We need a two-pole miniature circuit breaker, C 10 A, 400 V AC 50 Hz, for machine builders who fill control panels with rail-mounted gear. They want a middle-priced industrial one, and we'd make 200,000 a year. It clips on a 35 mm top-hat rail (EN 60715, lips 1 mm thick) and comes off again with one screwdriver, at no more than 40 N per catch. Our busbars fix the pole pitch at 27 mm and the width at 54. The wiring ducts leave 105 mm of height. The front has to be a DIN 43880 nose, 45 mm high and starting 44 mm in front of the rail, for the 46 mm window in the panel cover.

It should follow IEC 60947-2: carry 10.5 A for good, trip on 13 A, ride through 50 A inrush and trip at once from 100 A. We want to claim 50 kA and a 6 kV impulse. A fault in either pole must open both, even if somebody holds the handle on. One finger should switch it, so 30 N at most.

Long cable runs mean conductors up to 35 mm² (8 mm across the bare strands), tightened with 3 Nm, at all four terminals. Nobody should be able to touch live metal with a finger, whether a terminal is in use or not. Fitters also want to secure it in OFF with a wire seal, and to change a paper circuit label that stays clean. Later we'd like to sell add-on modules for the side, so they need a way to the handle's motion and to the trip.

## Design

**What the brief comes down to**

- Peak voltage is 400 × 1.414 = 566 V. The arcs of the two poles in series must exceed that.
- A 6 kV impulse calls for 5.5 mm in air, so the open contacts must part by at least that.
- 3 Nm on an M6 screw pulls with about 3000 / (0.2 × 6) = 2,500 N. That force should stay inside the terminal and not load the plastic.
- At 200,000 a year, tools for moulding, stamping and heading pay. Hand adjustment must shrink to one screw per pole.

**1. Two closed poles, riveted side by side**

A case with one shared middle piece would save a moulding. But that piece would carry deep ribs on both faces, and only one wall would part the poles. I take a right and a left shell per pole, in PA6-GF30. Each pole is 27 mm wide and filled from one side. Side walls are 2.3 mm, so two of them part the poles. Three tubular rivets hold all four shells and run in nested plastic tubes, which lengthen the creepage path.

The terminals sit above and below the nose, with their screws facing forward. Height is 91.6 mm over the terminal towers.

**2. Contacts: one spring closes and opens**

The main spring presses on the contact arm between the arm's pin and the carrier's pivot. It gives about 13 N (1.87 N/mm × 7 mm). With levers of 4.5 and 13.5 mm, that is 4.4 N at the silver tip. The same spring turns the carrier open once it is released. Separate contact and opening springs would need two more seats.

The carrier swings 24 degrees. The arm's pin drops 3.5 mm, and the arm's own turn adds 2.6 mm at the tip. That makes 6.1 mm at the middle of the tip and about 5.8 at its near edge.

**3. A linkage that holds itself on and lets go at a touch**

The handle pushes a wire link, which passes dead centre by 12 degrees and so holds ON. The link carries about 16 N: 17.4 N on the arm's pin × 8 mm, over a 9 mm lever. It acts on the latch 2 mm from the latch's pin, while the catch holds the latch at 8 mm. So only 4 N rests on the catch, and a weak release can move it.

The link's far end is held by the latch and not by the carrier. When the latch is freed, the linkage collapses even if the handle is held on. A flat plastic pin is pressed into both trip levers through slots in the inner walls, so either pole unlatches the other.

**4. Two releases on one lever**

- *Overload:* a bimetal strip of 4.4 × 0.76 mm carries the current itself and pushes the lever's finger. An electronic release would need current sensors and a supply, which is hard to justify at a middle price.
- *Setting:* the lower tongue ends in three prongs. The case grips the outer two, and an M3 screw bends the middle one, which carries the bimetal. Tightening the terminal then leaves the setting alone.
- *Short circuit:* a coil of 9.6 turns pulls a plunger 2.9 mm. Ignoring all other gaps and the core's bore, the mean pull is about 0.4 N at 50 A and 1.8 N at 100 A, against a 0.7 N spring. The striker turns the lever, whose heel then knocks the contact arm open.

**5. Arc chute: twelve plates**

Twelve steel plates between horn and runner cut the arc into 13. At 25 V each, two poles give 650 V, above the 566 V peak. Eight plates would give 450 V and fail. Fibre plates beside the contacts give off gas, which leaves through a perforated baffle and vents at the upper rear.

**6. Terminals that keep their force inside**

A screw head clamping strands directly would splay an 8 mm conductor. Here the screw's tip bears on the copper tongue and the case traps its head, so a steel cage climbs the thread and draws the conductor against the tongue. I size it one cable up, for 50 mm² and 3.5 Nm. The opening is 9.2 × 9.4 mm. A shutter rides on the cage and closes the mouth behind it. The screw wells narrow to 6.4 mm at their mouths, because the 7.8 mm that the screw heads need would let the tip of a test finger reach them.

**7. Front, rail and sides**

- A tie bar snaps over both handles. A slider in it, pulled out 2.9 mm at OFF, puts two wings into notches of the case and exposes an eye for a seal.
- The label lies behind a hinged polycarbonate window.
- The rail recess is 35.4 mm, with a fixed hook above and two sprung clips below. Each clip parks itself open, so one screwdriver is enough.
- The handle's journals are hollow and keyed. The trip pin's slot also goes through the outer walls, under a removable blank on each side.

**How the pieces are made**

- *Shells, cover, blanks, window, handles, bar, slider, clips, shutters:* injection moulded, with even walls, and draft on the deep faces. Openings at the shells' rims shut off on leaning faces.
- *Carriers and latches (PPS-GF40); trip levers, trip pin, bobbins and strikers (PBT-GF30):* injection moulded, with any holes along the pull.
- *Arc cheeks and baffles:* moulded in BMC, a thermoset that stands the arc.
- *Tongues, fixed contacts, arms, yokes, runners, cages, arc plates, bimetals:* stamped from strip. Bends need a radius, and holes stay clear of them. The cages are case hardened once they are folded and tapped.
- *Arc side plates:* die cut from vulcanised fibre.
- *Terminal screws, cores, plungers, pivot pins:* cold headed.
- *Coils, links, springs:* wound or bent from wire.
- *Bought:* tubular rivets, silver contact rivets, 2 × 20 mm dowel pins, M3 set screws and nuts, sleeved copper braid.

**Order of assembly**

1. Build the groups aside: magnet with upper terminal, bimetal with lower terminal, carrier with arm and latch, arc chute, calibration screw in its nut. Weld the braid to arm and bimetal.
2. Lay the right shell of pole 2 down. Add its fibre plate, the main pin and the groups, then baffle, shutters, main spring, handle and lock slider.
3. Add handle spring, link, trip lever and its spring, clip and clip spring. Press in the trip pin and close with the left shell, which carries its own fibre plate.
4. Build pole 1 on top, pressing its lever on the same pin. Close it and rivet.
5. Calibrate each pole under current with its lower terminal clamped, because an open terminal's shutter covers the way to the screw. Lacquer the screw.
6. Fit cover, blanks, window and tie bar.

**Check against the brief**

| Target | Verdict |
| --- | --- |
| 200,000 a year, middle price | processes suit the volume; not costed |
| Width 54, pitch 27 | met; rivet heads are sunk |
| Height under 105 | met, 91.6 |
| 35 mm rail | met; clip reaches 1.3 mm behind the lip, hook 1.7 |
| Catch under 40 N | about 30 N calculated; to be tested |
| DIN 43880 nose | missed by 1 in depth. The height is met: the case is 45 high from 44, and the label window ends level with it, which leaves 0.5 above and below in the 46 mm opening; hinged 0.5 lower, the window would leave nothing below. But the terminal towers reach 45 forward, so a panel cover lying closer than that would touch them. The terminals with their towers must sit 1 mm further back (45 − 1 = 44). The calibration nuts leave the lower cages that room, but the wall behind those cages would meet the bimetal's prong at its lowest setting, and the upper tongue would meet the rib beside the baffle; the layout there is to be worked out |
| 10.5 A holds, 13 A trips | estimated to hold 10.5 A, where the bimetal bows 1.4 mm, and to trip by 12.5 A, where it bows 1.95; to be tested |
| 50 A holds, 100 A trips | estimated at about 80 A; to be tested |
| 50 kA, 6 kV | to be type tested |
| Both poles open, handle held | met: the catch's bite of 0.9 at 7.7 mm is 7 degrees, and the first carrier to open swings 24 and takes both trip levers along; the handle holds neither latch |
| Bar under 30 N | about 15 N at 14 mm from the axle: two links of 16 N on 5.7 mm cranks, plus the light handle springs; to be tested |
| 35 mm² | met, 9.2 × 9.4 opening for 8 mm of strands |
| 3 Nm | the cage's back is the most stressed place, beyond what plain DC01 bears, so the cages are case hardened; the case depth and core strength that carry 3.5 Nm are to be worked out, then tested |
| Finger safe | wells narrow to 6.4 and cable mouths to 9.4, less than the finger, but its rounded tip can enter them. Taken as a ball of 4 mm radius, it goes 4 − √(4² − 3.2²) = 1.6 mm into a well, and the live screw heads lie 3 mm deep; a well 7.8 wide to the front would let it in by 3.1, onto the heads. The 6.4 just passes the 6 mm shank of a Pozidriv 2 driver, and may shut out thickly insulated ones, so the instructions must name one that fits. Missed at an unused terminal left open: through its mouth the tip can reach the live tongue. Screwing it shut draws the shutter across, but nothing forces a fitter to do so. The mouth needs a flap that closes by itself, or the buyer must say whether an instruction is enough; the rest is to be tested |
| Seal in OFF | eye provided, but only part of it clears the bar; to be tried with real seals |
| Changeable label | met; the window swings open by 93 degrees, and shut it covers the paper in a 0.7 mm gap |
| Side modules | handle socket: met, it turns 74 degrees with the handle. Trip: missed. The slot gives a way to the trip lever, but how a module takes hold of it is still to be worked out |

Weak spots:

- Pivot play takes the catch's bite from 0.9 to about 0.5 mm. What moulding tolerances leave of it is to be worked out.
- Play also takes the open gap to an estimated 5.6 mm, barely above 5.5. That isn't safe yet: the tolerances must be added up here too, and the carrier must swing further if they take the gap below 5.5.
- The coil runs at 5 A/mm², high for copper, though it lies in one open layer. Its temperature at 10.5 A is still to be calculated; if it gets too hot, the wire must be thicker.
- The riveted case can't be repaired.

**A panel cover that may not go on**

The model that follows still has the towers at 45 mm. They hold up its release, because the panel cover has to fit. So do the mouths of unused terminals, until they have a flap or the buyer accepts an instruction. Nor does the model have anything made for a side module to take hold of at the trip lever.

design.py (build123d, millimetres) builds the pieces and their assembly, and ends with product, the parts list, where each made piece names the folder of its shop programs. Its other words: bodies: what moves as one, the first standing still; joins: how the copies of a body hold; joints: a tree, each at 0 in the pose drawn; stops: copies that meet at the end of a range; loops: pins that close a linkage; couples: gears, screws, belts and cables; followers: pushed along until they touch; springs: their two ends; order: each copy with the way it comes from, and how far; show: about six seconds of the product at work; stands: false if it is held, hung or bolted down; mounted: what a wall, door or bench holds; window: a spring in windows of both bodies; limbs: a latch, tab or flap that bends as part of its piece; yearly: how many are made in a year; spec: the ratings, loads, sizes and flows of such a product; tools: tool points with their payload; harnesses: wires and cables with their ends, holds and runs, cut to length. Part 1 of 2:

FILE: design.py
"""Two-pole miniature circuit breaker, C 10 A, 400 V, for a 35 mm rail; drawn switched ON.

A pole is drawn as it lies on the assembly pallet: u forward from the rail, v up, z across with 0 at its seam.
"""
from functools import cache
from math import acos, asin, atan2, cos, degrees, dist, hypot, radians, sin, sqrt, tan

from build123d import *


def polar(r, angle, centre=(0, 0)):
    return centre[0] + r * cos(radians(angle)), centre[1] + r * sin(radians(angle))


def heading(a, b):
    return degrees(atan2(b[1] - a[1], b[0] - a[0]))


def less(a, b):
    return a[0] - b[0], a[1] - b[1]


def meet(a, reach, b, link, side):
    """The way from a to the point that lies reach from a and link from b."""
    return heading(a, b) + side * degrees(acos((reach**2 + dist(a, b) ** 2 - link**2) / (2 * reach * dist(a, b))))


# Case
PITCH, HEIGHT = 27, 90
DRAFT, LEAST_DRAFT, PLAY, RUN = 0.6, 0.52, 0.1, 0.1  # RUN: the play round a pivot
SHUT_OFF = 4  # the lean of faces on which the halves of a mould slide shut
HALF = PITCH / 2
WALL, RIB, LIP = 1.5, 1.2, 0.95
ROOM = HALF - 2.3  # inside of the side walls
SHOULDER, FOOT, TOP = 44, 2.7, 87.3
MID = 46.5  # middle of rail and nose
NOSE_LOW, NOSE_TOP, LABEL_U = MID - 22.5, MID + 22.5, 58.6  # DIN 43880 nose, 45 high
NOSE_IN, LABEL_TOP = LABEL_U - WALL, 38
RAIL_LOW, RAIL_TOP, RAIL_SLOT, CATCH, BACK = MID - 17.7, MID + 17.7, 1.2, 1.7, -5  # foot for the EN 60715 TH35 rail
TOWER_HALF, TOWER_U, TOWER_TOP, PAD_V = 9.25, 45, 90.8, 73.6
STEP_U, STEP = 55.1, 0.2  # the front of the nose is a little narrower
COVER_BACK, COVER_U, COVER_V, COVER_T = 45.1, 48.4, 55.3, 1.1
COVER_SNAP = (53, 65.6)
BLANK_AT, BLANK_W, BLANK_H, BLANK_T, PRY_V = (47, 33.4), 14.6, 12, 1.0, 3
HOOK_U, HOOK_W, HOOK_BARB, PORT_H, PORT_Z = 2.3, 4, 0.4, 4.7, 9.4  # snap hooks of the blank and their port
PORT, DIMPLE = (BLANK_AT[0] + HOOK_U, BLANK_AT[1]), (4.4, 15.7)
HINGE, HINGE_D, EAR_Z, WINDOW_LOW, WINDOW_PART, WINDOW_OPEN = (57.2, 25.7), 1.3, 12.1, -1.7, 2.3, 93
EAR_TOP, EAR_PLAY, PIP, PIP_R, PIP_PRESS = 2.8, 0.04, (0.6, 2.2), 0.7, 0.14  # the ears ride on the pips' flanks, which press the window shut
RIVETS = [(41.3, 66.7), (25, 46.2), (5.5, 21.7)]
SPARE_HOLES = [(41.2, 21), (0, 69.8), (0.4, 84.5)]
RIVET_D, RIVET_HEAD, SINK = 2, 3.7, 1.2
BOSS_R, SPIGOT_R, SPIGOT_L = 3.1, 2.07, 4.5  # nested tubes give 6.3 of creepage to the rivets

# Terminals: M6 cage clamps for 50 mm2 and 3.5 Nm
SCREW_V, WELL_D, WELL_MOUTH = 80, 7.8, 6.4  # the mouth just passes the 6 mm shank of a driver
SCREW_D, SCREW_L, HEAD_D, HEAD_H, FLANGE_D, FLANGE_H = 6, 15.4, 7, 1.2, 9.6, 0.9
SHANK_D, RUN_OUT = SCREW_D - 0.65, 1  # the plain shank between thread and flange
WINGS, WING_W, TICK_R, TICK_W = [(1.8, 2.7), (2.5, 1.3)], 1, 2.3, 0.3  # Pozidriv 2: reach and depth of its wings, whose slope is two steps
SLOT_W, SLOT_DEEP = 1.3, 1.2
STRIP_T, STRIP_R = 1.21, 1.2  # copper strip and its inner bend radius
TONGUE_U, TONGUE_T, TONGUE_R, TONGUE_HALF, TONGUE_TOP, TONGUE_TIP = 23, 1.52, 1.3, 5.9, 86.8, 2.6  # its tip is bent forward into a slot of the roof
RIDGE_L, RIDGE_W, RIDGE_H, RIDGE_V = 8, 1.9, 0.4, 3  # two ridges across the tongue bite the conductor
TONGUE_MID, TONGUE_FRONT = TONGUE_U + TONGUE_T / 2, TONGUE_U + TONGUE_T + PLAY
CAGE_T, CAGE_R, CAGE_W, CAGE_HALF, CAGE_TRAVEL = 2.28, 1.2, 10.6, 6.25, 9.2
CAGE_FLOOR = TONGUE_U - RIDGE_H - CAGE_TRAVEL
CAGE_BACK, FLANGE_U = CAGE_FLOOR - CAGE_T, TONGUE_U + TONGUE_T + SCREW_L
SHUTTER_T, SHUTTER_L, SHUTTER_HALF, LUG_U, LUG_W, LUG_H = 0.9, 9.6, 5.6, 5.2, 3, 1  # rides in notches of the cage, and closes the mouth behind it
MOUTH = [(CAGE_FLOOR, TONGUE_U - 0.2, v, 4.7) for v in (85.5, 88.2)] + [(10.4, 24.3, TOWER_TOP + 0.1, 7)]  # rear, front, height and half width of the funnel

# Handle, bar and lock; a runs out along the lever and b across it
AXLE, LEVER, SWING = (56, MID), 45, 74
RESET = 8  # with the carrier on its stop, the handle falls up to this much further, and draws the latch clear of its catch
CHEEK_R, DRUM_R, DRUM_HALF, LEVER_HALF, JOURNAL_R = 8.5, 6.2, 7.6, 6.75, 2.65
LEVER_B, PRONG, PRONG_A, BARB, SILL_R = 2.3, 1.1, 11.75, 0.45, 7.3
SILL, SILL_FOOT = polar(SILL_R, LEVER - SWING - RESET - degrees(asin(LEVER_B / SILL_R)), AXLE), polar(CHEEK_R, -67, AXLE)
BAR_HALF, RIBS_HALF, BAR_A, BAR_FACE, BAR_WALL = 26, 22.3, 9.2, 10.6, 1.3
RIB_FIRST, RIB_PITCH, RIB_COUNT, RIB_HIGH = 7.1, 1, 5, 0.4
LOCK_B, LOCK_HALF, TAB_A, TAB_HALF = 1.0, 6.7, 13.7, 3.1
LOCK_A, WING_A, WING_HALF, EYE_HALF = 4.3, 6.3, 8.8, 2  # the slider's foot with its wings, and its eye for a seal or cable tie
LEAF_A, LEAF_W, LEAF_T, LEAF_ROOT, LEAF_TIP, SLIT = 8.6, 3.2, 1.2, -5.4, 5, 0.7  # its detent leaf
CLICK_A, CLICK, CLICK_W = 8.15, 0.85, 1.2  # the leaf's tooth rests in a notch of the handle's prong, or on the prong's end
LOCK_TRAVEL = BAR_A - WING_A
ROOF = (BAR_FACE - BAR_WALL) * sqrt(2)  # the bar's roof is the line a = b + ROOF

# Switching mechanism
PIVOT, ARM_PIN, LATCH_PIN, LINK_END = (42.5, 34), (34.5, 37.3), (52.2, 28.6), (51.6, 32.2)
PIN_D, PIN_L, MAIN_PIN_L, HUB_R, HUB_Z = 2, 7, 20, 2.2, 7.4
CRANK_R, CRANK_LUG, OVER_CENTRE, LINK_D, LINK_Z, LINK_LEG, LINK_BEND = 5.7, 1.9, 12, 1.5, 3, 4.9, 1.8
CRANK_ON = heading(AXLE, LINK_END) + OVER_CENTRE
CRANK = polar(CRANK_R, CRANK_ON, AXLE)
LINK_L = dist(CRANK, LINK_END)
NOSE_L, BITE, LATCH_R, LATCH_BACK = 8, 0.9, 2.05, 8  # of the link's 16 N, 4 reach the catch, whose face is an arc about the pivot
CATCH_R = sqrt(dist(PIVOT, LATCH_PIN) ** 2 - NOSE_L**2)
CATCH_WAY = heading(PIVOT, LATCH_PIN) + degrees(atan2(NOSE_L, CATCH_R))
CARRIER_Z, TRIP_Z, TRIP = (-5.7, -2.7), (3.2, 5), 13
POST, POST_R = (-4.7, -0.5), 1.1  # on the carrier: stop of contact arm and trip lever
FINGER, FINGER_R, PAD, HEEL, HEEL_R = (-6.2, -6), 0.9, (-9.3, 8), (-10.2, 8), 0.7  # on the trip lever, for bimetal, striker and contact arm
TIE_R, TIE_WAY, TIE_T, TIE_W, TIE_KEY, TIE_Z, TIE_FIT = 4.6, -90, 2.4, 3.8, 3, 2, 0.05  # the flat common trip pin, pressed into both levers
CONTACT, ARM_T, ARM_HOLE, ANVIL = (21, 40.9), 1.52, 2.15, 1.7
WIPE = 13  # the arm's turn on the carrier once the tips touch: 3.1 at the tip, of which the play of the pivots takes 1.8
# That play also leaves the closed carrier 4 degrees short of where it is drawn, widens the gaps to striker and bimetal by 0.9 and 0.7, and takes 0.4 of the catch's bite.
TIP_D, TIP_H, TIP_SHANK = 4, 1, 2
MAIN_SPRING_AT, PEG_R, SEAT_Z = (39, 38.7), 0.8, 8
HANDLE_PEG, CASE_PEG, TRIP_PEG = (5.3, 0), polar(9, 150), polar(5.5, 135)
# wire, outside, active coils, free length, fitted length
MAIN_SPRING, PLUNGER_SPRING, CLIP_SPRING = (0.55, 4.2, 10, 16, 9), (0.25, 3, 7, 9.6, 7), (0.45, 3.4, 9, 13, 10)
# wire, coil radius, whole turns, preload in degrees
HANDLE_SPRING, TRIP_SPRING, COIL_GAP = (0.4, 3.2, 4, 165), (0.3, 2.65, 3, 40), 0.07

# Magnetic release: its spring holds at 50 A; at about 80 A it unlatches, and then hammers the contact 2 to 3 mm open
COIL_U, COIL_R, COIL_WIRE, COIL_PITCH, COIL_TURNS, LEAD_Z, LEAD_BEND = 32.3, 4.95, 1.6, 1.65, 9, -7.8, 2.1
YOKE_V, YOKE_TOP, YOKE_BACK, YOKE_HALF, YOKE_R = 49, 69.4, 24.9, 6, 0.7
BOBBIN_D, BOBBIN_L, CORE_D, CORE_L, NECK_D, PLUNGER_D, STROKE = 8, 20.3, 6.3, 6.8, 4, 5.7, 2.9
CORE_V = YOKE_V + STRIP_T
COIL_V = CORE_V + 1.05
PLUNGER_V = CORE_V + CORE_L + STROKE
PLUNGER_L = CORE_V + BOBBIN_L - 1 - PLUNGER_V
STRIKER_D, STRIKER_L, GATE_FLAT, PLUNGER_EDGE, BOBBIN_EDGE = 1.8, 16, 1.1, 0.3, 0.25

# Thermal release: the bimetal bows 1.4 at 10.5 A, which the latches hold, and 1.95 at 12.5 A, which frees both by the finger
# The lower tongue ends in three prongs. The case grips the outer two; the middle one carries the bimetal, and is bent by the calibration screw.
SUPPORT_V, FORK_U, FORK_END, MIDDLE_HALF, FORK_HALF, JAW_U, JAW_FIT = 18.2, 20.3, 12.9, 2.2, 3.75, 18.2, 0.04
KNEE_L, SLOPE_L, TAIL_L, SET_TURN = 8.3, 4.9, 3.7, 2.5  # calibrated, it stands at 0 to 6 degrees, which moves the bimetal's tip by 1.9
BIMETAL_T, BIMETAL_W, WELD_L, HEATED_L, BIMETAL_L, BIMETAL_GAP = 0.76, 4.4, 3.6, 23.5, 27.2, 0.25
SET_SCREW_U, SET_SCREW_L, NUT_V, NUT_H, NUT_FLATS = 5.4, 8, 10.8, 2.4, 5.5
KNEE = polar(KNEE_L, 180 - SET_TURN, (FORK_U, SUPPORT_V))
FINGER_AT = (PIVOT[0] + FINGER[0], PIVOT[1] + FINGER[1])
BIMETAL_WAY = heading(KNEE, FINGER_AT) + degrees(asin((FINGER_R + BIMETAL_GAP - TONGUE_T / 2) / dist(KNEE, FINGER_AT)))

# Arc chute: 13 gaps of 25 to 30 V
STEEL_T, RUNNER_HALF, RUNNER_U, CROTCH, FOOT_L = 0.91, 4, 3.05, 4.8, 8
PLATES, PLATE_T, PLATE_PITCH, PLATE_U, PLATE_V, PLATE_H, PLATE_HALF = 12, 0.76, 1.5, 13.6, 52.5, 15.5, 8.7  # PLATE_U: the middle of the stack
PLATE_TAB, TAB_ROWS, STAKE, CHEEK_T, CHEEK_HALF = 4, (5.5, 11.5), 0.5, 1.2, 10  # every other plate is turned over, so that the tabs are staggered
PLATE_PLACES = [(k - (PLATES - 1) / 2) * PLATE_PITCH for k in range(PLATES)]
CHUTE_HALF = PLATE_HALF + CHEEK_T
LINER_Z, LINER_T, LINER_HOLE, LINER_PEGS = 4.1, 1, 3.1, [(11, 47), (17.5, 40)]
LINER = [(4, PLATE_V - 0.5, 1), (4, 46.6, 2), (15, 33.5, 2), (21.8, 33.5, 2), (21.8, PLATE_V - 0.5, 1)]
BAFFLE_AT, BAFFLE_W, BAFFLE_HALF = (12.3, 69.7), 16.8, 10
VENT_HALF = 5

# Sprung catch of the EN 60715 TH35 foot
CLIP_V, CLIP_TOP, CLIP_HALF, CLIP_WING, CLIP_TRAVEL, CLIP_SPRING_U = 21, 26, 7.6, 9.4, 3, -1.25
CLIP_BACK, CLIP_FACE, CLIP_NOSE = -3.5, -0.55, 2.3
PARK_V, PARK_AT, TOOTH, TOOTH_FLAT, TOOTH_HOLD = 5, 2.35, 1.1, 0.3, 28  # pulled further than PARK_AT, a tooth on its tail holds it open behind a ridge

# Bent strips and their middle lines
STUB_V, STUB_Z, SHELF_Z, SHELF_U, SHELF_V, SHELF_TOP, LEAD_HOLE, YOKE_CORNER = 45, -9.3, (LEAD_Z - 2.8, LEAD_Z + 2.8), 27.9, 70.8, 73.2, 1.7, 3
HORN_V = CONTACT[1] + TIP_H + STRIP_T / 2
HORN_U, STUB_U = YOKE_BACK - STRIP_T / 2, 29
LEAD_LOW, LEAD_TOP = (STUB_U + (STRIP_T + COIL_WIRE) / 2, 44.6), (35.3, 72.1)
FIXED_LINE = [(STUB_U, 48.4), (STUB_U, HORN_V), (16.3, HORN_V), (13.4, 47.2), (HORN_U, 51.4), (HORN_U, 66)]
UPPER_LINE = [polar(TONGUE_TIP, 45, (TONGUE_MID, TONGUE_TOP)), (TONGUE_MID, TONGUE_TOP), (TONGUE_MID, SHELF_V), (38.2, SHELF_V)]
SLOPE_END = polar(-SLOPE_L, BIMETAL_WAY, KNEE)
LOWER_LINE = [*[(u, HEIGHT - v) for u, v in UPPER_LINE[:2]], (TONGUE_MID, SUPPORT_V), (FORK_U, SUPPORT_V), KNEE, SLOPE_END, polar(TAIL_L, 180 - SET_TURN, SLOPE_END)]
SET_SCREW_V = SLOPE_END[1] - TONGUE_T / 2 + 0.04  # its tip, under the tail
BIMETAL_AT = polar((TONGUE_T + BIMETAL_T) / 2, BIMETAL_WAY + 90, KNEE)
BIMETAL_LINE = [polar(s, BIMETAL_WAY, BIMETAL_AT) for s in (-WELD_L, BIMETAL_L)]
RUNNER_V = SUPPORT_V + (TONGUE_T + STEEL_T) / 2
RUNNER_LINE = [(FORK_END, RUNNER_V), (17, RUNNER_V), (14.8, 31), (RUNNER_U, 45), (RUNNER_U, 64.5)]
YOKE_LOW, YOKE_HIGH, YOKE_MID = YOKE_V + STRIP_T / 2, YOKE_TOP - STRIP_T / 2, YOKE_BACK + STRIP_T / 2
YOKE_LINE = [(COIL_U + YOKE_HALF, YOKE_LOW), (YOKE_MID, YOKE_LOW), (YOKE_MID, YOKE_HIGH), (COIL_U + YOKE_HALF, YOKE_HIGH)]
CAGE_SIDE, CAGE_FRONT = CAGE_HALF + CAGE_T / 2, CAGE_TRAVEL + 2 * RIDGE_H + TONGUE_T + CAGE_T
CAGE_LAP = CAGE_FRONT + CAGE_T + 0.05
CAGE_LINE = [(CAGE_FRONT, CAGE_HALF - CAGE_R + 0.3), (CAGE_FRONT, -CAGE_SIDE), (0, -CAGE_SIDE), (0, CAGE_SIDE), (CAGE_LAP, CAGE_SIDE), (CAGE_LAP, -5.3)]

OPEN = meet(PIVOT, dist(PIVOT, LINK_END), polar(CRANK_R, CRANK_ON - SWING, AXLE), LINK_L, -1) - heading(PIVOT, LINK_END)  # the carrier's swing
PIN_OPEN = polar(dist(PIVOT, LATCH_PIN), heading(PIVOT, LATCH_PIN) + OPEN, PIVOT)
COLLAPSE = meet(PIN_OPEN, dist(LATCH_PIN, LINK_END), CRANK, LINK_L, 1) - heading(LATCH_PIN, LINK_END) - OPEN  # the latch's, when the handle is held ON

CUT, BOTTOM = Mode.SUBTRACT, (Align.CENTER, Align.CENTER, Align.MIN)


# Sketch tools
def turn_at(a, b, c):
    return (heading(b, c) - heading(a, b) + 180) % 360 - 180


def outline(*corners):
    """A face through corners (x, y) or (x, y, radius)."""
    marks = []
    for a, b, c in zip(corners[-1:] + corners[:-1], corners, corners[1:] + corners[:1]):
        r, turn = b[2] if len(b) > 2 else 0, turn_at(a, b, c)
        back, inward = r * tan(radians(abs(turn) / 2)), heading(a, b) + turn / 2 + (90 if turn > 0 else -90)
        marks.append([polar(back, heading(b, a), b), polar(hypot(r, back) - r, inward, b), polar(back, heading(b, c), b)])
    arcs = [Edge.make_three_point_arc(*m) for m in marks if dist(m[0], m[2]) > 1e-6]
    lines = [Edge.make_line(m[2], n[0]) for m, n in zip(marks, marks[1:] + marks[:1]) if dist(m[2], n[0]) > 1e-6]
    face = Face(Wire.combine(lines + arcs)[0])
    return face if face.normal_at().Z > 0 else -face


def rect(x0, y0, x1, y1, r=0):
    return outline((x0, y0, r), (x1, y0, r), (x1, y1, r), (x0, y1, r))


def centred(width, height):
    return rect(-width / 2, -height / 2, width / 2, height / 2)


def disc(centre, r):
    return Face(Wire.make_circle(r, Plane(origin=(*centre, 0))))


def bar(a, b, r):
    """A face with round ends about a and b."""
    return Pos(*a) * Rot(Z=heading(a, b)) * rect(-r, -r, dist(a, b) + r, r, r)


def sector(r0, r1, start, end):
    with BuildSketch() as ring:
        Circle(r1)
        Circle(r0, mode=CUT)
        Polygon((0, 0), *[polar(3 * r1, start + (end - start) * k / 4) for k in range(5)], align=None, mode=Mode.INTERSECT)
    return ring.face()


def band(line, t, r=0):
    """The edge-on face of a strip t thick along a middle line, with inner bend radius r."""
    turns = [0] + [turn_at(*line[i - 1:i + 2]) for i in range(1, len(line) - 1)] + [0]
    ways = [heading(*line[:2])] + [heading(a, b) for a, b in zip(line, line[1:])]
    left, right = ([(*polar(t / 2 / cos(radians(turn / 2)), way + turn / 2 + 90 * side, p), (r + t * (turn * side < 0)) if r and turn else 0)
                    for p, way, turn in zip(line, ways, turns)] for side in (1, -1))
    return outline(*left, *right[::-1])


def prism(face, z0, z1, lean=DRAFT):
    """The face extruded from z0 to z1, narrowing toward z1 by the draft."""
    solid = Solid.extrude(Pos(Z=z0) * face, (0, 0, z1 - z0))
    sides = [f for f in solid.faces() if abs(f.normal_at().Z) < 0.5]
    return solid.draft(sides, Plane((0, 0, z0), z_dir=(0, 0, z1 - z0)), lean) if lean else solid


def slab(face, z0, z1):
    return prism(face, z0, z1, 0)


def both_ways(face, half):
    """Drafted to both sides of a parting at z = 0."""
    return [prism(face, 0, half), prism(face, 0, -half)]


def turned(*corners):
    """A half section (r, z) revolved about z."""
    return Solid.revolve(Plane.XZ * outline(*corners), 360, Axis.Z)


def wire_along(edges, d):
    path = Wire(edges)
    return Solid.sweep(Face(Wire.make_circle(d / 2, Plane(path @ 0, z_dir=path % 0))), path, is_frenet=False)


def helix(r, pitch, start, wrap, z=0):
    """Edges of about half a turn each."""
    count = round(wrap / 180)
    rise = pitch * wrap / 360 / count
    return [Pos(Z=z + k * rise) * Rot(Z=start + k * wrap / count) * Edge.make_helix(pitch, rise, r).edge() for k in range(count)]


def ends(face):
    """A face of the upper terminal, and its mirror image at the lower one."""
    return [face, Pos(Y=HEIGHT) * Rot(X=180) * -face]


def along_u(v):
    return Plane((0, v, 0), x_dir=(0, 1, 0), z_dir=(1, 0, 0))


def along_v(u):
    return Plane((u, 0, 0), x_dir=(1, 0, 0), z_dir=(0, 1, 0))


# Shells. Both are drawn above the seam; the right one is then mirrored.
def front_pocket(left):
    """The ramped pocket for a terminal cover, beside the tower."""
    ramp = Pos(SHOULDER, 81) * outline((1, 0), (0, 0), (-2.6, 2.4), (-2.6, 4.2), (1, 4.2))
    return slab(ends(ramp)[not left], TOWER_HALF + 0.3, HALF - 1.4)


def top_pockets():
    """The pocket in the block beside the upper tower, and the slot in the shoulder behind it."""
    ramp = outline((27, 92), (27, TOWER_TOP - 0.3), (30.5, TOP), (35.3, TOP), (35.3, 92))
    return [slab(ramp, TOWER_HALF + 0.3, HALF - 1), slab(rect(7, TOP - 0.7, 12.6, 91), 10.4, 12.2)]


def side_recesses(left):
    """Three sets of (face, depth): steps and shallow fields, sinks for rivet heads, and keyways for the clips of accessories."""
    fields = [(rect(STEP_U, 20, 70, 70), STEP), (disc(AXLE, 5.1), 0.45), (disc(polar(6, 6, AXLE), 0.75), 1.4), (disc(DIMPLE, 1.75), 2),
              (rect(4.6, 35.2, 18, 53.7), 0.2), (rect(9.8, 0, 10.3, HEIGHT), 0.12), *[(face, 1.1) for face in ends(disc((15.3, 78), 4.3))]]
    seats = [(rect(COVER_U - PLAY, COVER_V - PLAY, 62, 70), COVER_T + STEP), (rect(HINGE[0] - 2.2, 20, 62, HINGE[1] + EAR_TOP + 0.3, 1.5), HALF - EAR_Z),
             (Pos(*BLANK_AT) * centred(BLANK_W + 2 * PLAY, BLANK_H + 2 * PLAY), BLANK_T),
             (Pos(*BLANK_AT) * Pos(-BLANK_W / 2 - 0.85, -PRY_V if left else PRY_V) * centred(2.3, 3.2), BLANK_T)]  # pry slot
    sinks = [disc(RIVETS[0], 3), disc(RIVETS[1], 2.1), disc(RIVETS[2], 3.1), disc(SPARE_HOLES[1], 3.1), rect(-5, 82.7, 2.6, 86.3, 1.75),
             outline((38, 17.9, 3), (46, 17.9), (46, NOSE_LOW + 0.2), (38, NOSE_LOW + 0.2, 3))]
    keyways = [(rect(14, 83.4, 25.6, 91), 1), (outline((14, 83.4), (25.6, 83.4), (25.6, 85.9), (16.6, 85.9), (16.6, 91), (14, 91)), 2.2)]
    return fields + seats, [(face, SINK) for face in sinks], [(face, deep) for upper, deep in keyways for face in ends(upper)]


@cache
def shell_body(left):
    """The outside of a half shell."""
    rear = [(-2, TOP), (-2.6, 82.7), (BACK, 68, 8), (BACK, 65.6, 2), (-2.8, RAIL_TOP - CATCH), (-RAIL_SLOT - 0.1, RAIL_TOP - CATCH),
            (-RAIL_SLOT, RAIL_TOP), (0, RAIL_TOP), (0, RAIL_LOW), (1, RAIL_LOW - 0.4), (1, FOOT)]
    front = [(SHOULDER, FOOT, 0.5), (SHOULDER, NOSE_LOW), (LABEL_U, NOSE_LOW, 0.8), (LABEL_U, 40), (59.3, 53), (59.3, COVER_V - PLAY), (57.9, COVER_V - PLAY),
             (56.9, NOSE_TOP - COVER_T - PLAY, 0.6), (45, NOSE_TOP - COVER_T - PLAY), (45, NOSE_TOP), (SHOULDER, NOSE_TOP), (SHOULDER, TOP, 1)]
    pad = [(TOWER_U, TOWER_TOP, 1.5), (TOWER_U, PAD_V, 0.9), (40, PAD_V)]
    towers = [outline(*pad, (-1.5, 85), (-1.5, TOWER_TOP, 0.8)), ends(outline(*pad, (3.4, 85), (3.4, TOP - 0.4), (7, TOWER_TOP, 1)))[1]]
    with BuildPart() as body:
        add([prism(face, 0, TOWER_HALF) for face in towers])
        fillet(body.edges().group_by(Axis.Z)[-1], 0.6)
        add([prism(outline(*rear, *front), 0, HALF), prism(disc(AXLE, CHEEK_R), 0, HALF)])
        rear, crest = CLIP_BACK + 0.2, PARK_V + TOOTH_FLAT  # guide of the clip with its ridge, and ledge under the rail's lower lip
        ridge = [polar(TOOTH, -TOOTH_HOLD, (rear, PARK_V)), (rear, PARK_V), (rear, crest), (rear + TOOTH, crest + TOOTH), (rear + TOOTH, 9.2), (rear, 9.6)]
        guide = outline((rear, 16.8), (2, 16.8), (2, RAIL_LOW), (PLAY - RAIL_SLOT, RAIL_LOW), (PLAY - RAIL_SLOT, CLIP_TOP + RIB), (rear, CLIP_TOP + RIB))
        add([prism(guide, 0, CLIP_WING + 1.6), prism(outline((2, ridge[0][1]), *ridge, (rear, 17), (2, 17)), 0, 3.3)])
        if left:
            add(prism(rect(25.7, 86, 36.6, TOWER_TOP - 0.3), 0, HALF))
        for group in side_recesses(left):
            add([slab(face, HALF - deep, HALF + 1) for face, deep in group], mode=CUT)
        # pivot of the window and the pip that keeps it shut, barb for the cover
        add(Pos(*HINGE, EAR_Z) * turned((0, 0), (HINGE_D / 2, 0), (HINGE_D / 2, 0.45), (0.4, 0.7), (0, 0.7)))
        add(Pos(*HINGE, EAR_Z) * Pos(*PIP) * turned((0, 0), (PIP_R, 0), (0.15, 0.4), (0, 0.4)))
        ramp = along_u(0) * slab(outline((-1.5, 0), (1.4, 0), (-0.6, 0.5), (-1.5, 0.5)), -2, 2)
        add(Pos(*COVER_SNAP, HALF - COVER_T - STEP) * ramp.intersect(slab(disc((0, 0), 1.45), -1, 1)).solid())
    return body.part


def shell_ribs(left):
    """Walls, bosses and seats as (face, how far from the seam it ends)"""
    cage, collar = SCREW_V - CAGE_W / 2 - 0.2, FLANGE_U + FLANGE_H + PLAY
    back = CAGE_BACK - RIB
    cage_wall = outline((back, cage - 0.8), (back + 2, cage - RIB), (43, cage - RIB), (43, cage), (CAGE_BACK - 0.05, cage), (CAGE_BACK - 0.05, 86.4), (2, 86.4), (2, 84), (back, 84))
    terminal = [(cage_wall, 0), (rect(12.8, 82.5, 26.8, 86.3), ROOM - 1)]
    for side in (1, -1):  # the corners of the pocket guide the cage and take its torque, and trap the screw's flange
        terminal += [(rect(u, SCREW_V + side * v, 43.2, SCREW_V + side * 6.2), z) for u, v, z in ((CAGE_BACK - 0.5, 4.6, CAGE_HALF + CAGE_T + 0.2), (collar, WELL_D / 2 + PLAY, 0))]
    ribs = [(face, z) for upper, z in terminal for face in ends(upper)]
    # bosses, and walls behind the recesses of the outside
    ribs += [(disc(p, BOSS_R), 0) for p in RIVETS] + [(disc(p, r), 0) for p, r in zip(SPARE_HOLES, (2.2, 2.6))]
    ribs += [(Pos(*RIVETS[2]) * rect(-4, PLAY - BOSS_R, 0, BOSS_R - PLAY), 0), (disc(DIMPLE, 2.8), ROOM - 0.9), (disc(PIVOT, 2.6), HUB_Z + 0.15),
             (ends(rect(40, 79.8, 43, 86.3))[not left], TOWER_HALF - 0.7), (Pos(*PORT) * centred(HOOK_W + 2.4, PORT_H + 2.2), PORT_Z)]
    # seats of the calibration nut, the lower tongue, the runner and the fixed contact
    ribs += [(rect(2, v, CAGE_BACK - 0.5, v + RIB), 0) for v in (NUT_V - PLAY - RIB, NUT_V + NUT_H + PLAY)]
    ribs += [(rect(2, NUT_V - 0.5, SET_SCREW_U - NUT_FLATS / 2, NUT_V + NUT_H + 0.5), 0)]
    ribs += [(rect(JAW_U, 16.4, TONGUE_FRONT + RIB, SUPPORT_V + 2), TONGUE_HALF + PLAY),
             (band([polar(s, heading(*RUNNER_LINE[2:4]), RUNNER_LINE[2]) for s in (3, 13)], 3), RUNNER_HALF - 1.5),
             (rect(1, 47, PLATE_U - CHEEK_HALF - 0.05, 66.5), RUNNER_HALF + PLAY), (rect(24.6, HORN_V - 1.9, 27.8, HORN_V - 0.7), RUNNER_HALF - 1.5)]
    # seats of the yoke and the main spring; that of the right shell reaches across the seam, for 6.3 of creepage between the two
    shelf = YOKE_V - PLAY
    seat = outline((33.9, 44.2), (35.8, 44.2), (35.8, 46), (42.6, 46), (42.6, shelf), (40.6, shelf), (39.8, 50.4), (38.35, 50.4), (38.35, shelf), (34.9, shelf), (34.9, 48.5), (33.9, 48.5))
    front = PLATE_U + CHEEK_HALF + 0.05
    ribs += [(rect(front, 53, 26, 66), YOKE_HALF + PLAY), (rect(front, 53, YOKE_BACK - PLAY, 66), RUNNER_HALF + PLAY), (seat, SEAT_Z + PLAY if left else -SEAT_Z)]
    # bed of the arc chute, and of its side plates
    ribs += [(rect(2.8, PLATE_V - 0.6, 24.4, PLATE_V + 0.6), PLATE_HALF)] + [(rect(2.8, v, 24.4, v + 1.8), CHUTE_HALF + PLAY) for v in (53, 66.9)]
    ribs += [(rect(2, PLATE_V + PLATE_H + PLAY, 22, BAFFLE_AT[1] + 1.8), PLATE_HALF), (rect(20.9, PLATE_V + PLATE_H + PLAY, 22.1, 73.6), 0)]
    ribs += [(disc(p, 2), LINER_Z + LINER_T) for p in LINER_PEGS]
    if left:  # these keep link, main spring and bobbin in
        return ribs + [(rect(50.4, 38, NOSE_IN - 0.3, 39.2), LINK_Z + LINK_D / 2 + 0.25), (Pos(*MAIN_SPRING_AT) * rect(-1.9, 7.9, 1.9, MAIN_SPRING[4] - PLAY), 2.3),
                       (rect(COIL_U - RIB / 2, CORE_V + BOBBIN_L + PLAY, COIL_U + RIB / 2, 73.5), 0)]
    # stop of the open carrier, and post of the handle spring, which reaches across the seam
    u, v = polar(dist(PIVOT, ARM_PIN), heading(PIVOT, ARM_PIN) + OPEN, PIVOT)
    return ribs + [(bar((u, v - 3.6), (u, 17), 0.9), -CARRIER_Z[1]), (Pos(*AXLE) * bar(CASE_PEG, polar(2, 210, CASE_PEG), PEG_R + 0.2), -9.3)]


def shell_grips():
    """Jaws that grip the lower tongue, and pegs onto which the arc's side plate is pressed"""
    grip, bend, peg = TONGUE_T / 2 - JAW_FIT, TONGUE_U - TONGUE_R, LINER_HOLE / 2 + 0.03
    upper = outline((JAW_U + PLAY, SUPPORT_V + grip), (TONGUE_FRONT, SUPPORT_V + grip), (TONGUE_FRONT, 16.5), (TONGUE_FRONT + 1.1, 16.5),
                    (TONGUE_FRONT + 1.1, SUPPORT_V + 1.9), (JAW_U + PLAY, SUPPORT_V + 1.9))
    jaws = [slab(face, TONGUE_HALF + PLAY, FORK_HALF) for face in (upper, rect(JAW_U + PLAY, 16.5, bend, SUPPORT_V - grip))]
    return jaws + [Pos(*p, LINER_Z) * turned((0, 0), (peg - 0.2, 0), (peg, 0.2), (peg, LINER_T), (0, LINER_T)) for p in LINER_PEGS]


def tie_slot():
    """The arc in which the trip pin swings"""
    first, last, room = TIE_WAY - 2, TIE_WAY + OPEN + TRIP, 0.4
    ring = sector(TIE_R - TIE_T / 2 - room, hypot(TIE_R + TIE_T / 2, TIE_W / 2) + room, first - 60, last + 60)
    start, end = ([polar(r, way, polar(TIE_W / 2 + room, way + side)) for r in (2.6, 9)] for way, side in ((first, -90), (last, 90)))
    return Pos(*PIVOT) * ring.intersect(outline(*start, *end[::-1])).face()


def lever_openings():
    """The lever's window, whose upper edge is the ON stop, and the notch for the lock; as (face, depth)."""
    stop = [polar(hypot(a, LEVER_B + 0.03), LEVER + degrees(atan2(LEVER_B + 0.03, a)), AXLE) for a in (8.3, 4)]
    window = outline(polar(4.6, -70, AXLE), SILL, SILL_FOOT, (66, SILL_FOOT[1]), (66, stop[0][1]), *stop)
    notch = Pos(*AXLE) * Rot(Z=LEVER - SWING - 3) * rect(5, -LOCK_B - 0.6, 10, LOCK_B + 0.6)
    return [(window, LEVER_HALF + 0.2), (notch, WING_HALF + 0.5)]


def label_gaps():
    """Where the left shell leaves room for the right one's label face and sill; as (face, depth)."""
    return [(rect(NOSE_IN - 0.3, NOSE_LOW - 1, 60, LABEL_TOP + 0.15), ROOM), (rect(NOSE_IN - 0.3, 37, 62, 42), LEVER_HALF + 0.2)]


def clip_openings():
    """The way of the rail clip, and the room for its spring, as (face, depth)"""
    return [(rect(-4, CLIP_V - CLIP_TRAVEL, CLIP_FACE + PLAY, 29), CLIP_HALF + 0.2), (rect(-4, CLIP_V - CLIP_SPRING[4], 1, CLIP_V), 1.9)]


def vent_field():
    """The vents end in a shallow field with leaning edges"""
    return prism(outline((-5, 74.5), (-3.4, 74.5), (-2.2, 81.9), (-5, 81.9)), 0, VENT_HALF, SHUT_OFF)


def driver_ways():
    """The wells of the terminal screws, and the way to the calibration screw."""
    wells = [along_u(v) * slab(disc((0, 0), WELL_MOUTH / 2), FLANGE_U, TOWER_U + 1) for v in (SCREW_V, HEIGHT - SCREW_V)]
    return wells + [along_v(SET_SCREW_U) * slab(disc((0, 0), 1.1), -2, 6.5)]


def shell_pockets():
    """Pockets that open to the seam, as (face, depth)"""
    roof, floor, slid, edge = TOWER_TOP - WALL, TOP + 0.2, CLIP_V - CLIP_TRAVEL, SCREW_V + CAGE_W / 2
    tongue_slots = [outline((TONGUE_U - 0.8, 73), (TONGUE_FRONT, 73), (TONGUE_FRONT, 75), (TONGUE_U - PLAY, 75), (TONGUE_U - PLAY, 74)), rect(22.5, 86, 24.6, TONGUE_TOP + 0.8),
                    Pos(*UPPER_LINE[1]) * Rot(Z=45) * rect(-1, -TONGUE_T / 2 - PLAY, TONGUE_TIP + PLAY, TONGUE_T / 2 + PLAY)]
    shutter_slot = rect(CAGE_FLOOR - SHUTTER_L - 0.7, edge - 0.15, CAGE_BACK + CAGE_T / 2 + LUG_U + LUG_W + CAGE_TRAVEL + 0.4, edge + SHUTTER_T + 0.15)
    funnel = [(CAGE_FLOOR - WALL, floor), (9.9, roof)]
    towers = [*ends(rect(28, floor, 43.2, roof)), outline((0, floor), *funnel, (0, roof)), ends(outline((7.7, floor), *funnel, (7.7, roof)))[1]]
    pockets = [(face, TOWER_HALF - WALL) for face in towers] + [(face, TONGUE_HALF + PLAY) for slot in tongue_slots for face in ends(slot)]
    pockets += [(face, CAGE_HALF + CAGE_T + 0.2) for face in ends(shutter_slot)] + [(rect(JAW_U - 1, SUPPORT_V - 0.7, TONGUE_U + 1, SUPPORT_V + 0.7), ROOM - 0.2)]
    pockets += [(band(RUNNER_LINE[2:], STEEL_T + 2 * PLAY, STEEL_T), RUNNER_HALF + PLAY), (disc(PIVOT, PIN_D / 2 + 0.12), MAIN_PIN_L / 2 + PLAY), (disc(CRANK, CRANK_LUG + 0.35), 3.3)]
    # slot of the baffle, and vents that slant up, away from the mounting plate
    pockets += [(Pos(*BAFFLE_AT) * centred(BAFFLE_W + 0.35, RIB + 0.35), BAFFLE_HALF + PLAY)]
    pockets += [(Pos(-2.5, v) * Rot(Z=-35) * rect(-3, -0.6, 1.6, 0.6), VENT_HALF) for v in (74.9, 77.7, 80.5)]
    # guide of the rail clip and its wings
    return pockets + clip_openings() + [(rect(-RAIL_SLOT - PLAY, slid, 1, CLIP_TOP + 0.05), CLIP_WING + 0.2)]


def half_shell(left):
    inner, low, top, rear = SHOULDER - WALL, FOOT + WALL, TOP - WALL, WALL if left else WALL + LIP
    room = outline((1 + WALL, low), (inner, low), (inner, NOSE_LOW + WALL, WALL), (NOSE_IN, NOSE_LOW + WALL), (NOSE_IN, 52), (56.4, 53.7), (55.4, 66.3), (inner, 66.3),
                   (inner, top), (3.4, top), (3.4, 81.3), (-1.3, 81.3), (-2.6, 73.4), (WALL, 73.4), (WALL, 71), (rear, 67),
                   (rear, RAIL_LOW + 1), (1 + WALL, RAIL_LOW - 1))
    with BuildPart() as shell:
        add(shell_body(left))
        add([prism(face, 0, ROOM) for face in (room, disc(AXLE, DRUM_R + 0.45), disc((-2.5, 66.7), 1))], mode=CUT)
        add([prism(face, ROOM + 0.02, z) for face, z in shell_ribs(left)])
        for face, deep in lever_openings() + shell_pockets():
            add(prism(face, 0, deep), mode=CUT)
        add(shell_grips())
        # cable mouths, screw wells, the field of the vents, and room for the calibration screw
        rims = [along_v(0).offset(v) * outline((u0, 0), (u1, 0), (u1 - 0.1, -z), (u0 + 0.1, -z)) for u0, u1, v, z in MOUTH]
        mouth = Solid.make_loft([rim.outer_wire() for rim in rims], ruled=True)
        add([mouth, mouth.mirror(Plane.XZ.offset(-HEIGHT / 2))], mode=CUT)
        add([*driver_ways(), vent_field(), along_v(SET_SCREW_U) * slab(disc((0, 0), 1.65), 9, 15)], mode=CUT)
        # the right shell reaches across the seam with the label face, the sill, the spigots round the rivets and a lip toward the rail
        if left:
            add([prism(face, 0, deep) for face, deep in label_gaps()], mode=CUT)
            add([prism(disc(p, SPIGOT_R + PLAY), 0, SPIGOT_L + 0.3) for p in RIVETS], mode=CUT)
        else:
            label = outline((NOSE_IN, NOSE_LOW), (LABEL_U, NOSE_LOW, 0.8), (LABEL_U, LABEL_TOP), (NOSE_IN, LABEL_TOP))
            sill = outline((NOSE_IN, 37), (LABEL_U, 37), (LABEL_U, 38.4), SILL_FOOT, SILL, *[polar(DRUM_R + 0.5, a, AXLE) for a in (-58, -66, -73)], (57.9, 39.3), (NOSE_IN, 38.6))
            add([prism(label, 0, PLAY - ROOM), prism(sill, 0, -LEVER_HALF - PLAY), prism(rect(WALL + 0.05, RAIL_LOW + 1.5, WALL + LIP, 67), 0, PLAY - RUNNER_HALF)])
            add([prism(disc(p, SPIGOT_R), 0, -SPIGOT_L) for p in RIVETS])
            add(prism(Pos(*MAIN_SPRING_AT) * rect(-2.35, 5, 2.35, MAIN_SPRING[4] + 0.1), -SEAT_Z, 2.3), mode=CUT)  # pocket of the main spring
        # through the side: rivets, the handle's journal, the accessory port and the slot of the trip pin
        add([prism(disc(p, RIVET_D / 2 + 0.2), -SPIGOT_L, HALF, LEAST_DRAFT) for p in RIVETS + SPARE_HOLES], mode=CUT)
        add([slab(face, 8, HALF) for face in (disc(AXLE, JOURNAL_R), Pos(*PORT) * centred(HOOK_W + 0.4, PORT_H), tie_slot())], mode=CUT)
        add([front_pocket(left)] + top_pockets() * left, mode=CUT)
    return shell.part


def make_left_shell():
    return half_shell(True)


def make_right_shell():
    return half_shell(False).mirror(Plane.XY)


# Front pieces that span both poles: z = 0 lies between the poles
def cover_body():
    """The outside of the front cover, which leaves its mould forward."""
    side = outline((COVER_BACK, COVER_V), (59.3, COVER_V), (58.1, NOSE_TOP - 0.13, 1.5), (COVER_BACK, NOSE_TOP))
    plan = outline((COVER_BACK, -PITCH), (60, 0.16 - PITCH), (60, PITCH - 0.16), (COVER_BACK, PITCH))
    return slab(side, -PITCH, PITCH).intersect(along_v(0) * slab(plan, 50, 70)).solid()


def cover_windows():
    window = Pos(*COVER_SNAP) * outline((-1.6, -1.6, 1.55), (1.6, -1.6, 1.55), (1.6, 2), (-1.6, 2))
    return [slab(window, side * (PITCH - COVER_T - STEP - 0.1), side * (PITCH + 1)) for side in (1, -1)]


def make_front_cover():
    inside = PITCH - COVER_T - 0.05
    with BuildPart() as cover:
        add(cover_body())
        room = slab(outline((44, 54), (58.1, 54), (57, NOSE_TOP - COVER_T - 0.13, 0.4), (44, NOSE_TOP - COVER_T + 0.02)), -PITCH, PITCH)
        add(room.intersect(along_v(0) * slab(outline((44, -inside), (59, 0.15 - inside), (59, inside - 0.15), (44, inside)), 50, 70)).solid(), mode=CUT)
        add(slab(outline((44, 54), (COVER_U, 54), (COVER_U, NOSE_TOP - COVER_T - 0.03), (44, NOSE_TOP - COVER_T + 0.02)), -PITCH - 1, PITCH + 1), mode=CUT)
        add(cover_windows(), mode=CUT)
    return cover.part


HOOK_DEEP, HOOK_V = HALF - BLANK_T - PORT_Z + 0.05, PORT_H / 2 - 0.05


def blank_slots(low=0):
    """Through them the mould forms the catches of the hooks."""
    return [slab(Pos(HOOK_U, side * (HOOK_V + 0.5)) * centred(HOOK_W, 1), low, BLANK_T) for side in (1, -1)]


def hook_taper():
    """The hooks narrow toward their tips, as does the steel that reaches through the slots"""
    return prism(Pos(HOOK_U, 0) * centred(HOOK_W, 2 * (HOOK_V + 1)), 0, -2 * HOOK_DEEP, SHUT_OFF)


def make_side_blank():
    """Closes the accessory port; z = 0 is the floor of its recess."""
    with BuildPart() as blank:
        with BuildSketch(Plane.YZ.offset(HOOK_U)):  # hooks, ramped at the back so that it can be pried off
            with Locations((HOOK_V, -HOOK_DEEP)):
                Polygon((0, HOOK_DEEP), (-0.75, HOOK_DEEP), (-0.65, -1.2), (-0.1, -1.2), (HOOK_BARB, -HOOK_BARB), (0, 0), align=None)
            mirror(about=Plane.YZ)
        extrude(amount=HOOK_W, both=True)
        add(hook_taper(), mode=Mode.INTERSECT)
        with BuildSketch():
            Rectangle(BLANK_W, BLANK_H)
        extrude(amount=BLANK_T)
        add(blank_slots(), mode=CUT)
    return blank.part


def window_holes():
    """In each ear, the hole for the pivot and the notch for the pip."""
    faces = disc((0, 0), HINGE_D / 2 + EAR_PLAY), Pos(*PIP) * bar((PIP_PRESS, 0), (PIP_PRESS, 1), PIP_R)
    return [slab(face, side * (HALF + EAR_Z), side * (PITCH + 1)) for face in faces for side in (1, -1)]


def make_label_window():
    """About its hinge; the label lies in the gap behind the pane."""
    face, edge = LABEL_U - HINGE[0] + 0.1, PITCH - STEP
    with BuildPart() as window:
        with BuildSketch():
            add(outline((face, 12.1), (face, 11.2), (2.1, 10), (2.1, -0.6), (1.8, WINDOW_LOW),
                        (3.7, WINDOW_LOW, 0.5), (3.7, 0.3, 0.3), (3.3, 0.7), (3.3, 10.2, 0.8), (WINDOW_PART, 12.1)))
        extrude(amount=edge, both=True)
        for side in (1, -1):
            add(slab(outline((face, 11.3), (face, 1), (2.5, 1), (2.5, 11.3)), side * (edge - 1.1), side * edge))
            add(slab(outline((-1.7, WINDOW_LOW, 1.6), (2.5, WINDOW_LOW), (2.5, EAR_TOP + 0.1), (-1.7, EAR_TOP, 1.4)), side * (HALF + EAR_Z + 0.05), side * edge))
        add(window_holes(), mode=CUT)
    return window.part


def on_face(forward, up):
    """From forward and up of the axle, switched ON, to a and b."""
    return polar(hypot(forward, up), degrees(atan2(up, forward)) - LEVER)


def bar_section(ribbed):
    flank = LEVER_B + BAR_WALL
    if not ribbed:
        return outline((BAR_A, -flank), (*on_face(BAR_FACE, BAR_FACE - (flank - 0.03) * sqrt(2)), 1.5), (*on_face(BAR_FACE, 15.5), 1.5), (BAR_A, flank))
    ribs = [(*on_face(BAR_FACE + out, RIB_FIRST + RIB_PITCH * (k + up)), r) for k in range(RIB_COUNT) for out, up, r in ((0.02, 0, 0), (RIB_HIGH + 0.12, 0.62, 0.25))]
    return outline(on_face(BAR_FACE - 0.5, RIB_FIRST), *ribs, on_face(BAR_FACE + 0.1, RIB_FIRST + RIB_PITCH * RIB_COUNT),
                   (*on_face(BAR_FACE + 0.35, 16), 1.55), (BAR_A, flank + 0.08), (BAR_A, flank - 0.5), (14.6, 2.6))


def out_of_bar(face, a0, a1):
    """A face in (b, z), drawn out along a with draft."""
    return along_u(0) * prism(face, a0, a1)


def bar_body():
    return [slab(bar_section(ribbed), -half - 1, half + 1).intersect(out_of_bar(rect(-6, -half, 6, half), BAR_A, 18)).solid()
            for ribbed, half in ((False, BAR_HALF), (True, RIBS_HALF))]


def bar_windows():
    return [slab(rect(10.4, LEVER_B - 0.1, 12.2, 5), z - LEVER_HALF - PLAY, z + LEVER_HALF + PLAY) for z in (-HALF, HALF)]


def lock_slots():
    return [out_of_bar(rect(-LOCK_B - PLAY, -HALF - LOCK_HALF - PLAY, LOCK_B + PLAY, -HALF + LOCK_HALF + PLAY), 18, 11),
            out_of_bar(rect(0, -HALF - TAB_HALF - PLAY, 5, -HALF + TAB_HALF + PLAY), 18, 8)]


def make_tie_bar():
    """About the axle, with x along a."""
    gap = LEVER_B + 0.05
    with BuildPart() as tie:
        add(bar_body())
        channel = slab(outline((8, -gap - 0.02), (ROOF - gap, -gap + 0.02), (ROOF + gap, gap - 0.06, 0.6), (8, gap + 0.02)), -BAR_HALF - 1, BAR_HALF + 1)
        rooms = [rect(-4, z0, 4, z1) for z0, z1 in ((-28, -22.8), (-20.5, -6.5), (-4.6, -0.6), (0.6, 23.1), (24.3, 28))]  # cross ribs stay between
        for room in rooms:
            add(channel.intersect(out_of_bar(room, 8, 17)).solid(), mode=CUT)
        for opening in lock_slots() + bar_windows():
            add(opening, mode=CUT)
    return tie.part


def click():
    """The tooth of the slider's leaf, with flanks of 60 degrees."""
    crest, foot = 0.1, 0.1 + CLICK / tan(radians(60))
    return outline((CLICK_A - foot, -LOCK_B), (CLICK_A - crest, -LOCK_B - CLICK), (CLICK_A + crest, -LOCK_B - CLICK), (CLICK_A + foot, -LOCK_B))


def make_lock_slider():
    """Pulled out at OFF, its wings enter the notches of both cheeks, and part of its eye stands clear of the bar for a seal."""
    lip, low, top = on_face(BAR_FACE + 0.2, BAR_FACE + 0.2 - LOCK_B * sqrt(2)), LEAF_A - LEAF_W / 2, LEAF_A + LEAF_W / 2
    stem = outline((WING_A, -LOCK_B), lip, (16, 0.5), (16, LOCK_B), (PRONG_A + 0.4, LOCK_B), (PRONG_A + 0.4, 0.5), (WING_A, 0.5))  # thin, where the prong springs
    with BuildPart() as slider:
        add([slab(stem, -LOCK_HALF, LOCK_HALF), slab(rect(LOCK_A, -LOCK_B, WING_A, LOCK_B), -WING_HALF, WING_HALF)])
        add(slab(outline((TAB_A, 0.5), (16, 0.5), (16.7, 2.2, 1.5), (15.5, 3.5, 1), (TAB_A, 3.55)), -TAB_HALF, TAB_HALF))
        add([slab(rect(low - SLIT, -2, top + SLIT, 2), LEAF_ROOT, LEAF_TIP + 0.6), slab(rect(top, -2, TAB_A, 2), -EYE_HALF, EYE_HALF)], mode=CUT)
        add([slab(rect(low, -LOCK_B, top, LEAF_T - LOCK_B), LEAF_ROOT, LEAF_TIP), slab(click(), LEAF_TIP - CLICK_W, LEAF_TIP)])
    return slider.part


def crank_hole():
    return slab(disc(less(CRANK, AXLE), LINK_D / 2 + RUN), LINK_Z - LINK_LEG - 0.2, 1)

def make_handle():
    """About the axle. One prong carries the bar and the other springs into it."""
    low, top, floor, reach = -LOCK_B - PLAY, LEVER_B - PRONG, LOCK_A - 0.03, ROOF - LEVER_B
    stout = [(6.3, -LEVER_B, 1), (reach, -LEVER_B), (reach + 0.2, 0.2 - LEVER_B), (CLICK_A + LOCK_TRAVEL - 0.6, low)]
    thin = [(PRONG_A, top), (PRONG_A, LEVER_B - 0.1), (10.9, LEVER_B + BARB), (10.5, LEVER_B + BARB), (10.5, LEVER_B)]
    lever = outline((3.5, -LEVER_B - 1.6), (4.4, -LEVER_B - 1.6), *stout, (floor, low), (floor, top), *thin, (3.5, LEVER_B))
    drum = disc((0, 0), DRUM_R).cut(rect(floor, low, 9, top)).face()
    with BuildPart() as handle:
        add(both_ways(Rot(Z=LEVER) * drum, DRUM_HALF) + both_ways(Rot(Z=LEVER) * lever, LEVER_HALF))
        add(Rot(Z=LEVER) * slab(Pos(Y=-0.05) * click(), LEAF_TIP - CLICK_W - 0.4, DRUM_HALF), mode=CUT)
        add([prism(sector(JOURNAL_R + 0.1, DRUM_R - RIB, *span), -DRUM_HALF, -0.9) for span in ((-70, 15), (78, 245))], mode=CUT)
        add(prism(sector(3.6, DRUM_R - RIB, 78, 345), DRUM_HALF, 0.9), mode=CUT)
        add(prism(sector(4, DRUM_R + 0.5, 248, 305), DRUM_HALF, 0.9), mode=CUT)  # room for the link
        add(both_ways(disc((0, 0), JOURNAL_R + 0.02), HALF - 0.45))
        add([prism(disc(HANDLE_PEG, PEG_R), DRUM_HALF, ROOM - 0.3), slab(disc((0, 0), 3.5), DRUM_HALF, DRUM_HALF + 0.25)])  # peg and collar of the spring
        socket = disc((0, 0), 1.8).cut(Rot(Z=LEVER) * rect(-0.4, -2, 0.4, -1.1)).face()  # keyed, for accessories
        add([prism(socket, side * HALF, side * 0.8) for side in (1, -1)], mode=CUT)
        add(slab(disc(less(CRANK, AXLE), CRANK_LUG), -2.9, 0.9))
        add(crank_hole(), mode=CUT)
    return handle.part


# Mechanism: carrier and trip lever about the pivot, latch and arm about their pins
def make_carrier():
    arm, latch = less(ARM_PIN, PIVOT), less(LATCH_PIN, PIVOT)
    way, elbow, (low, top) = heading(LATCH_PIN, LINK_END) - LATCH_BACK, (9.2, -1.2), CARRIER_Z
    rest = polar(LATCH_R + PEG_R, way - 90, polar(dist(LATCH_PIN, LINK_END), way, latch))  # stops the latch as it is drawn back
    with BuildPart() as carrier:
        with BuildSketch(Plane.XY.offset(low)):
            add([bar((0, 0), arm, 2.7), bar((0, 0), elbow, 2.3), bar(elbow, latch, 2.3), bar(elbow, rest, 1), disc(POST, 1.7)])
        extrude(amount=top - low)
        add([prism(disc((0, 0), HUB_R), top, TRIP_Z[0] - PLAY), prism(disc((0, 0), HUB_R), low, -HUB_Z), prism(disc(POST, POST_R + 0.05), top, 6.6)])
        add([slab(disc(arm, 2.2), top, -ARM_T / 2 - PLAY), slab(disc(latch, 2.1), top, -2), slab(disc(rest, PEG_R), top, -0.2)])
        add([slab(disc(p, 2.2), low, ARM_T / 2 + PLAY - PIN_L) for p in (arm, latch)])
        add([slab(disc(p, r), -10, 10) for p, r in (((0, 0), PIN_D / 2 + RUN), (arm, PIN_D / 2 - 0.01), (latch, PIN_D / 2 - 0.01))], mode=CUT)
    return carrier.part


def make_latch():
    """Its nose is undercut, so that only the edge bears on the catch."""
    link = less(LINK_END, LATCH_PIN)
    with BuildPart() as latch:
        with BuildSketch(Plane.XY.offset(ARM_T / 2)):
            add(bar((0, 0), link, LATCH_R))
            add(Rot(Z=CATCH_WAY) * outline((0.2, 1), (2, 1), (2, 6, 2), (1, NOSE_L + 0.1), (0, NOSE_L + BITE / 2), (0.2, NOSE_L - 1)))
            Circle(PIN_D / 2 + RUN, mode=CUT)
            with Locations(link):
                Circle(LINK_D / 2 + RUN, mode=CUT)
        extrude(amount=LINK_Z - LINK_LEG - ARM_T / 2)
    return latch.part
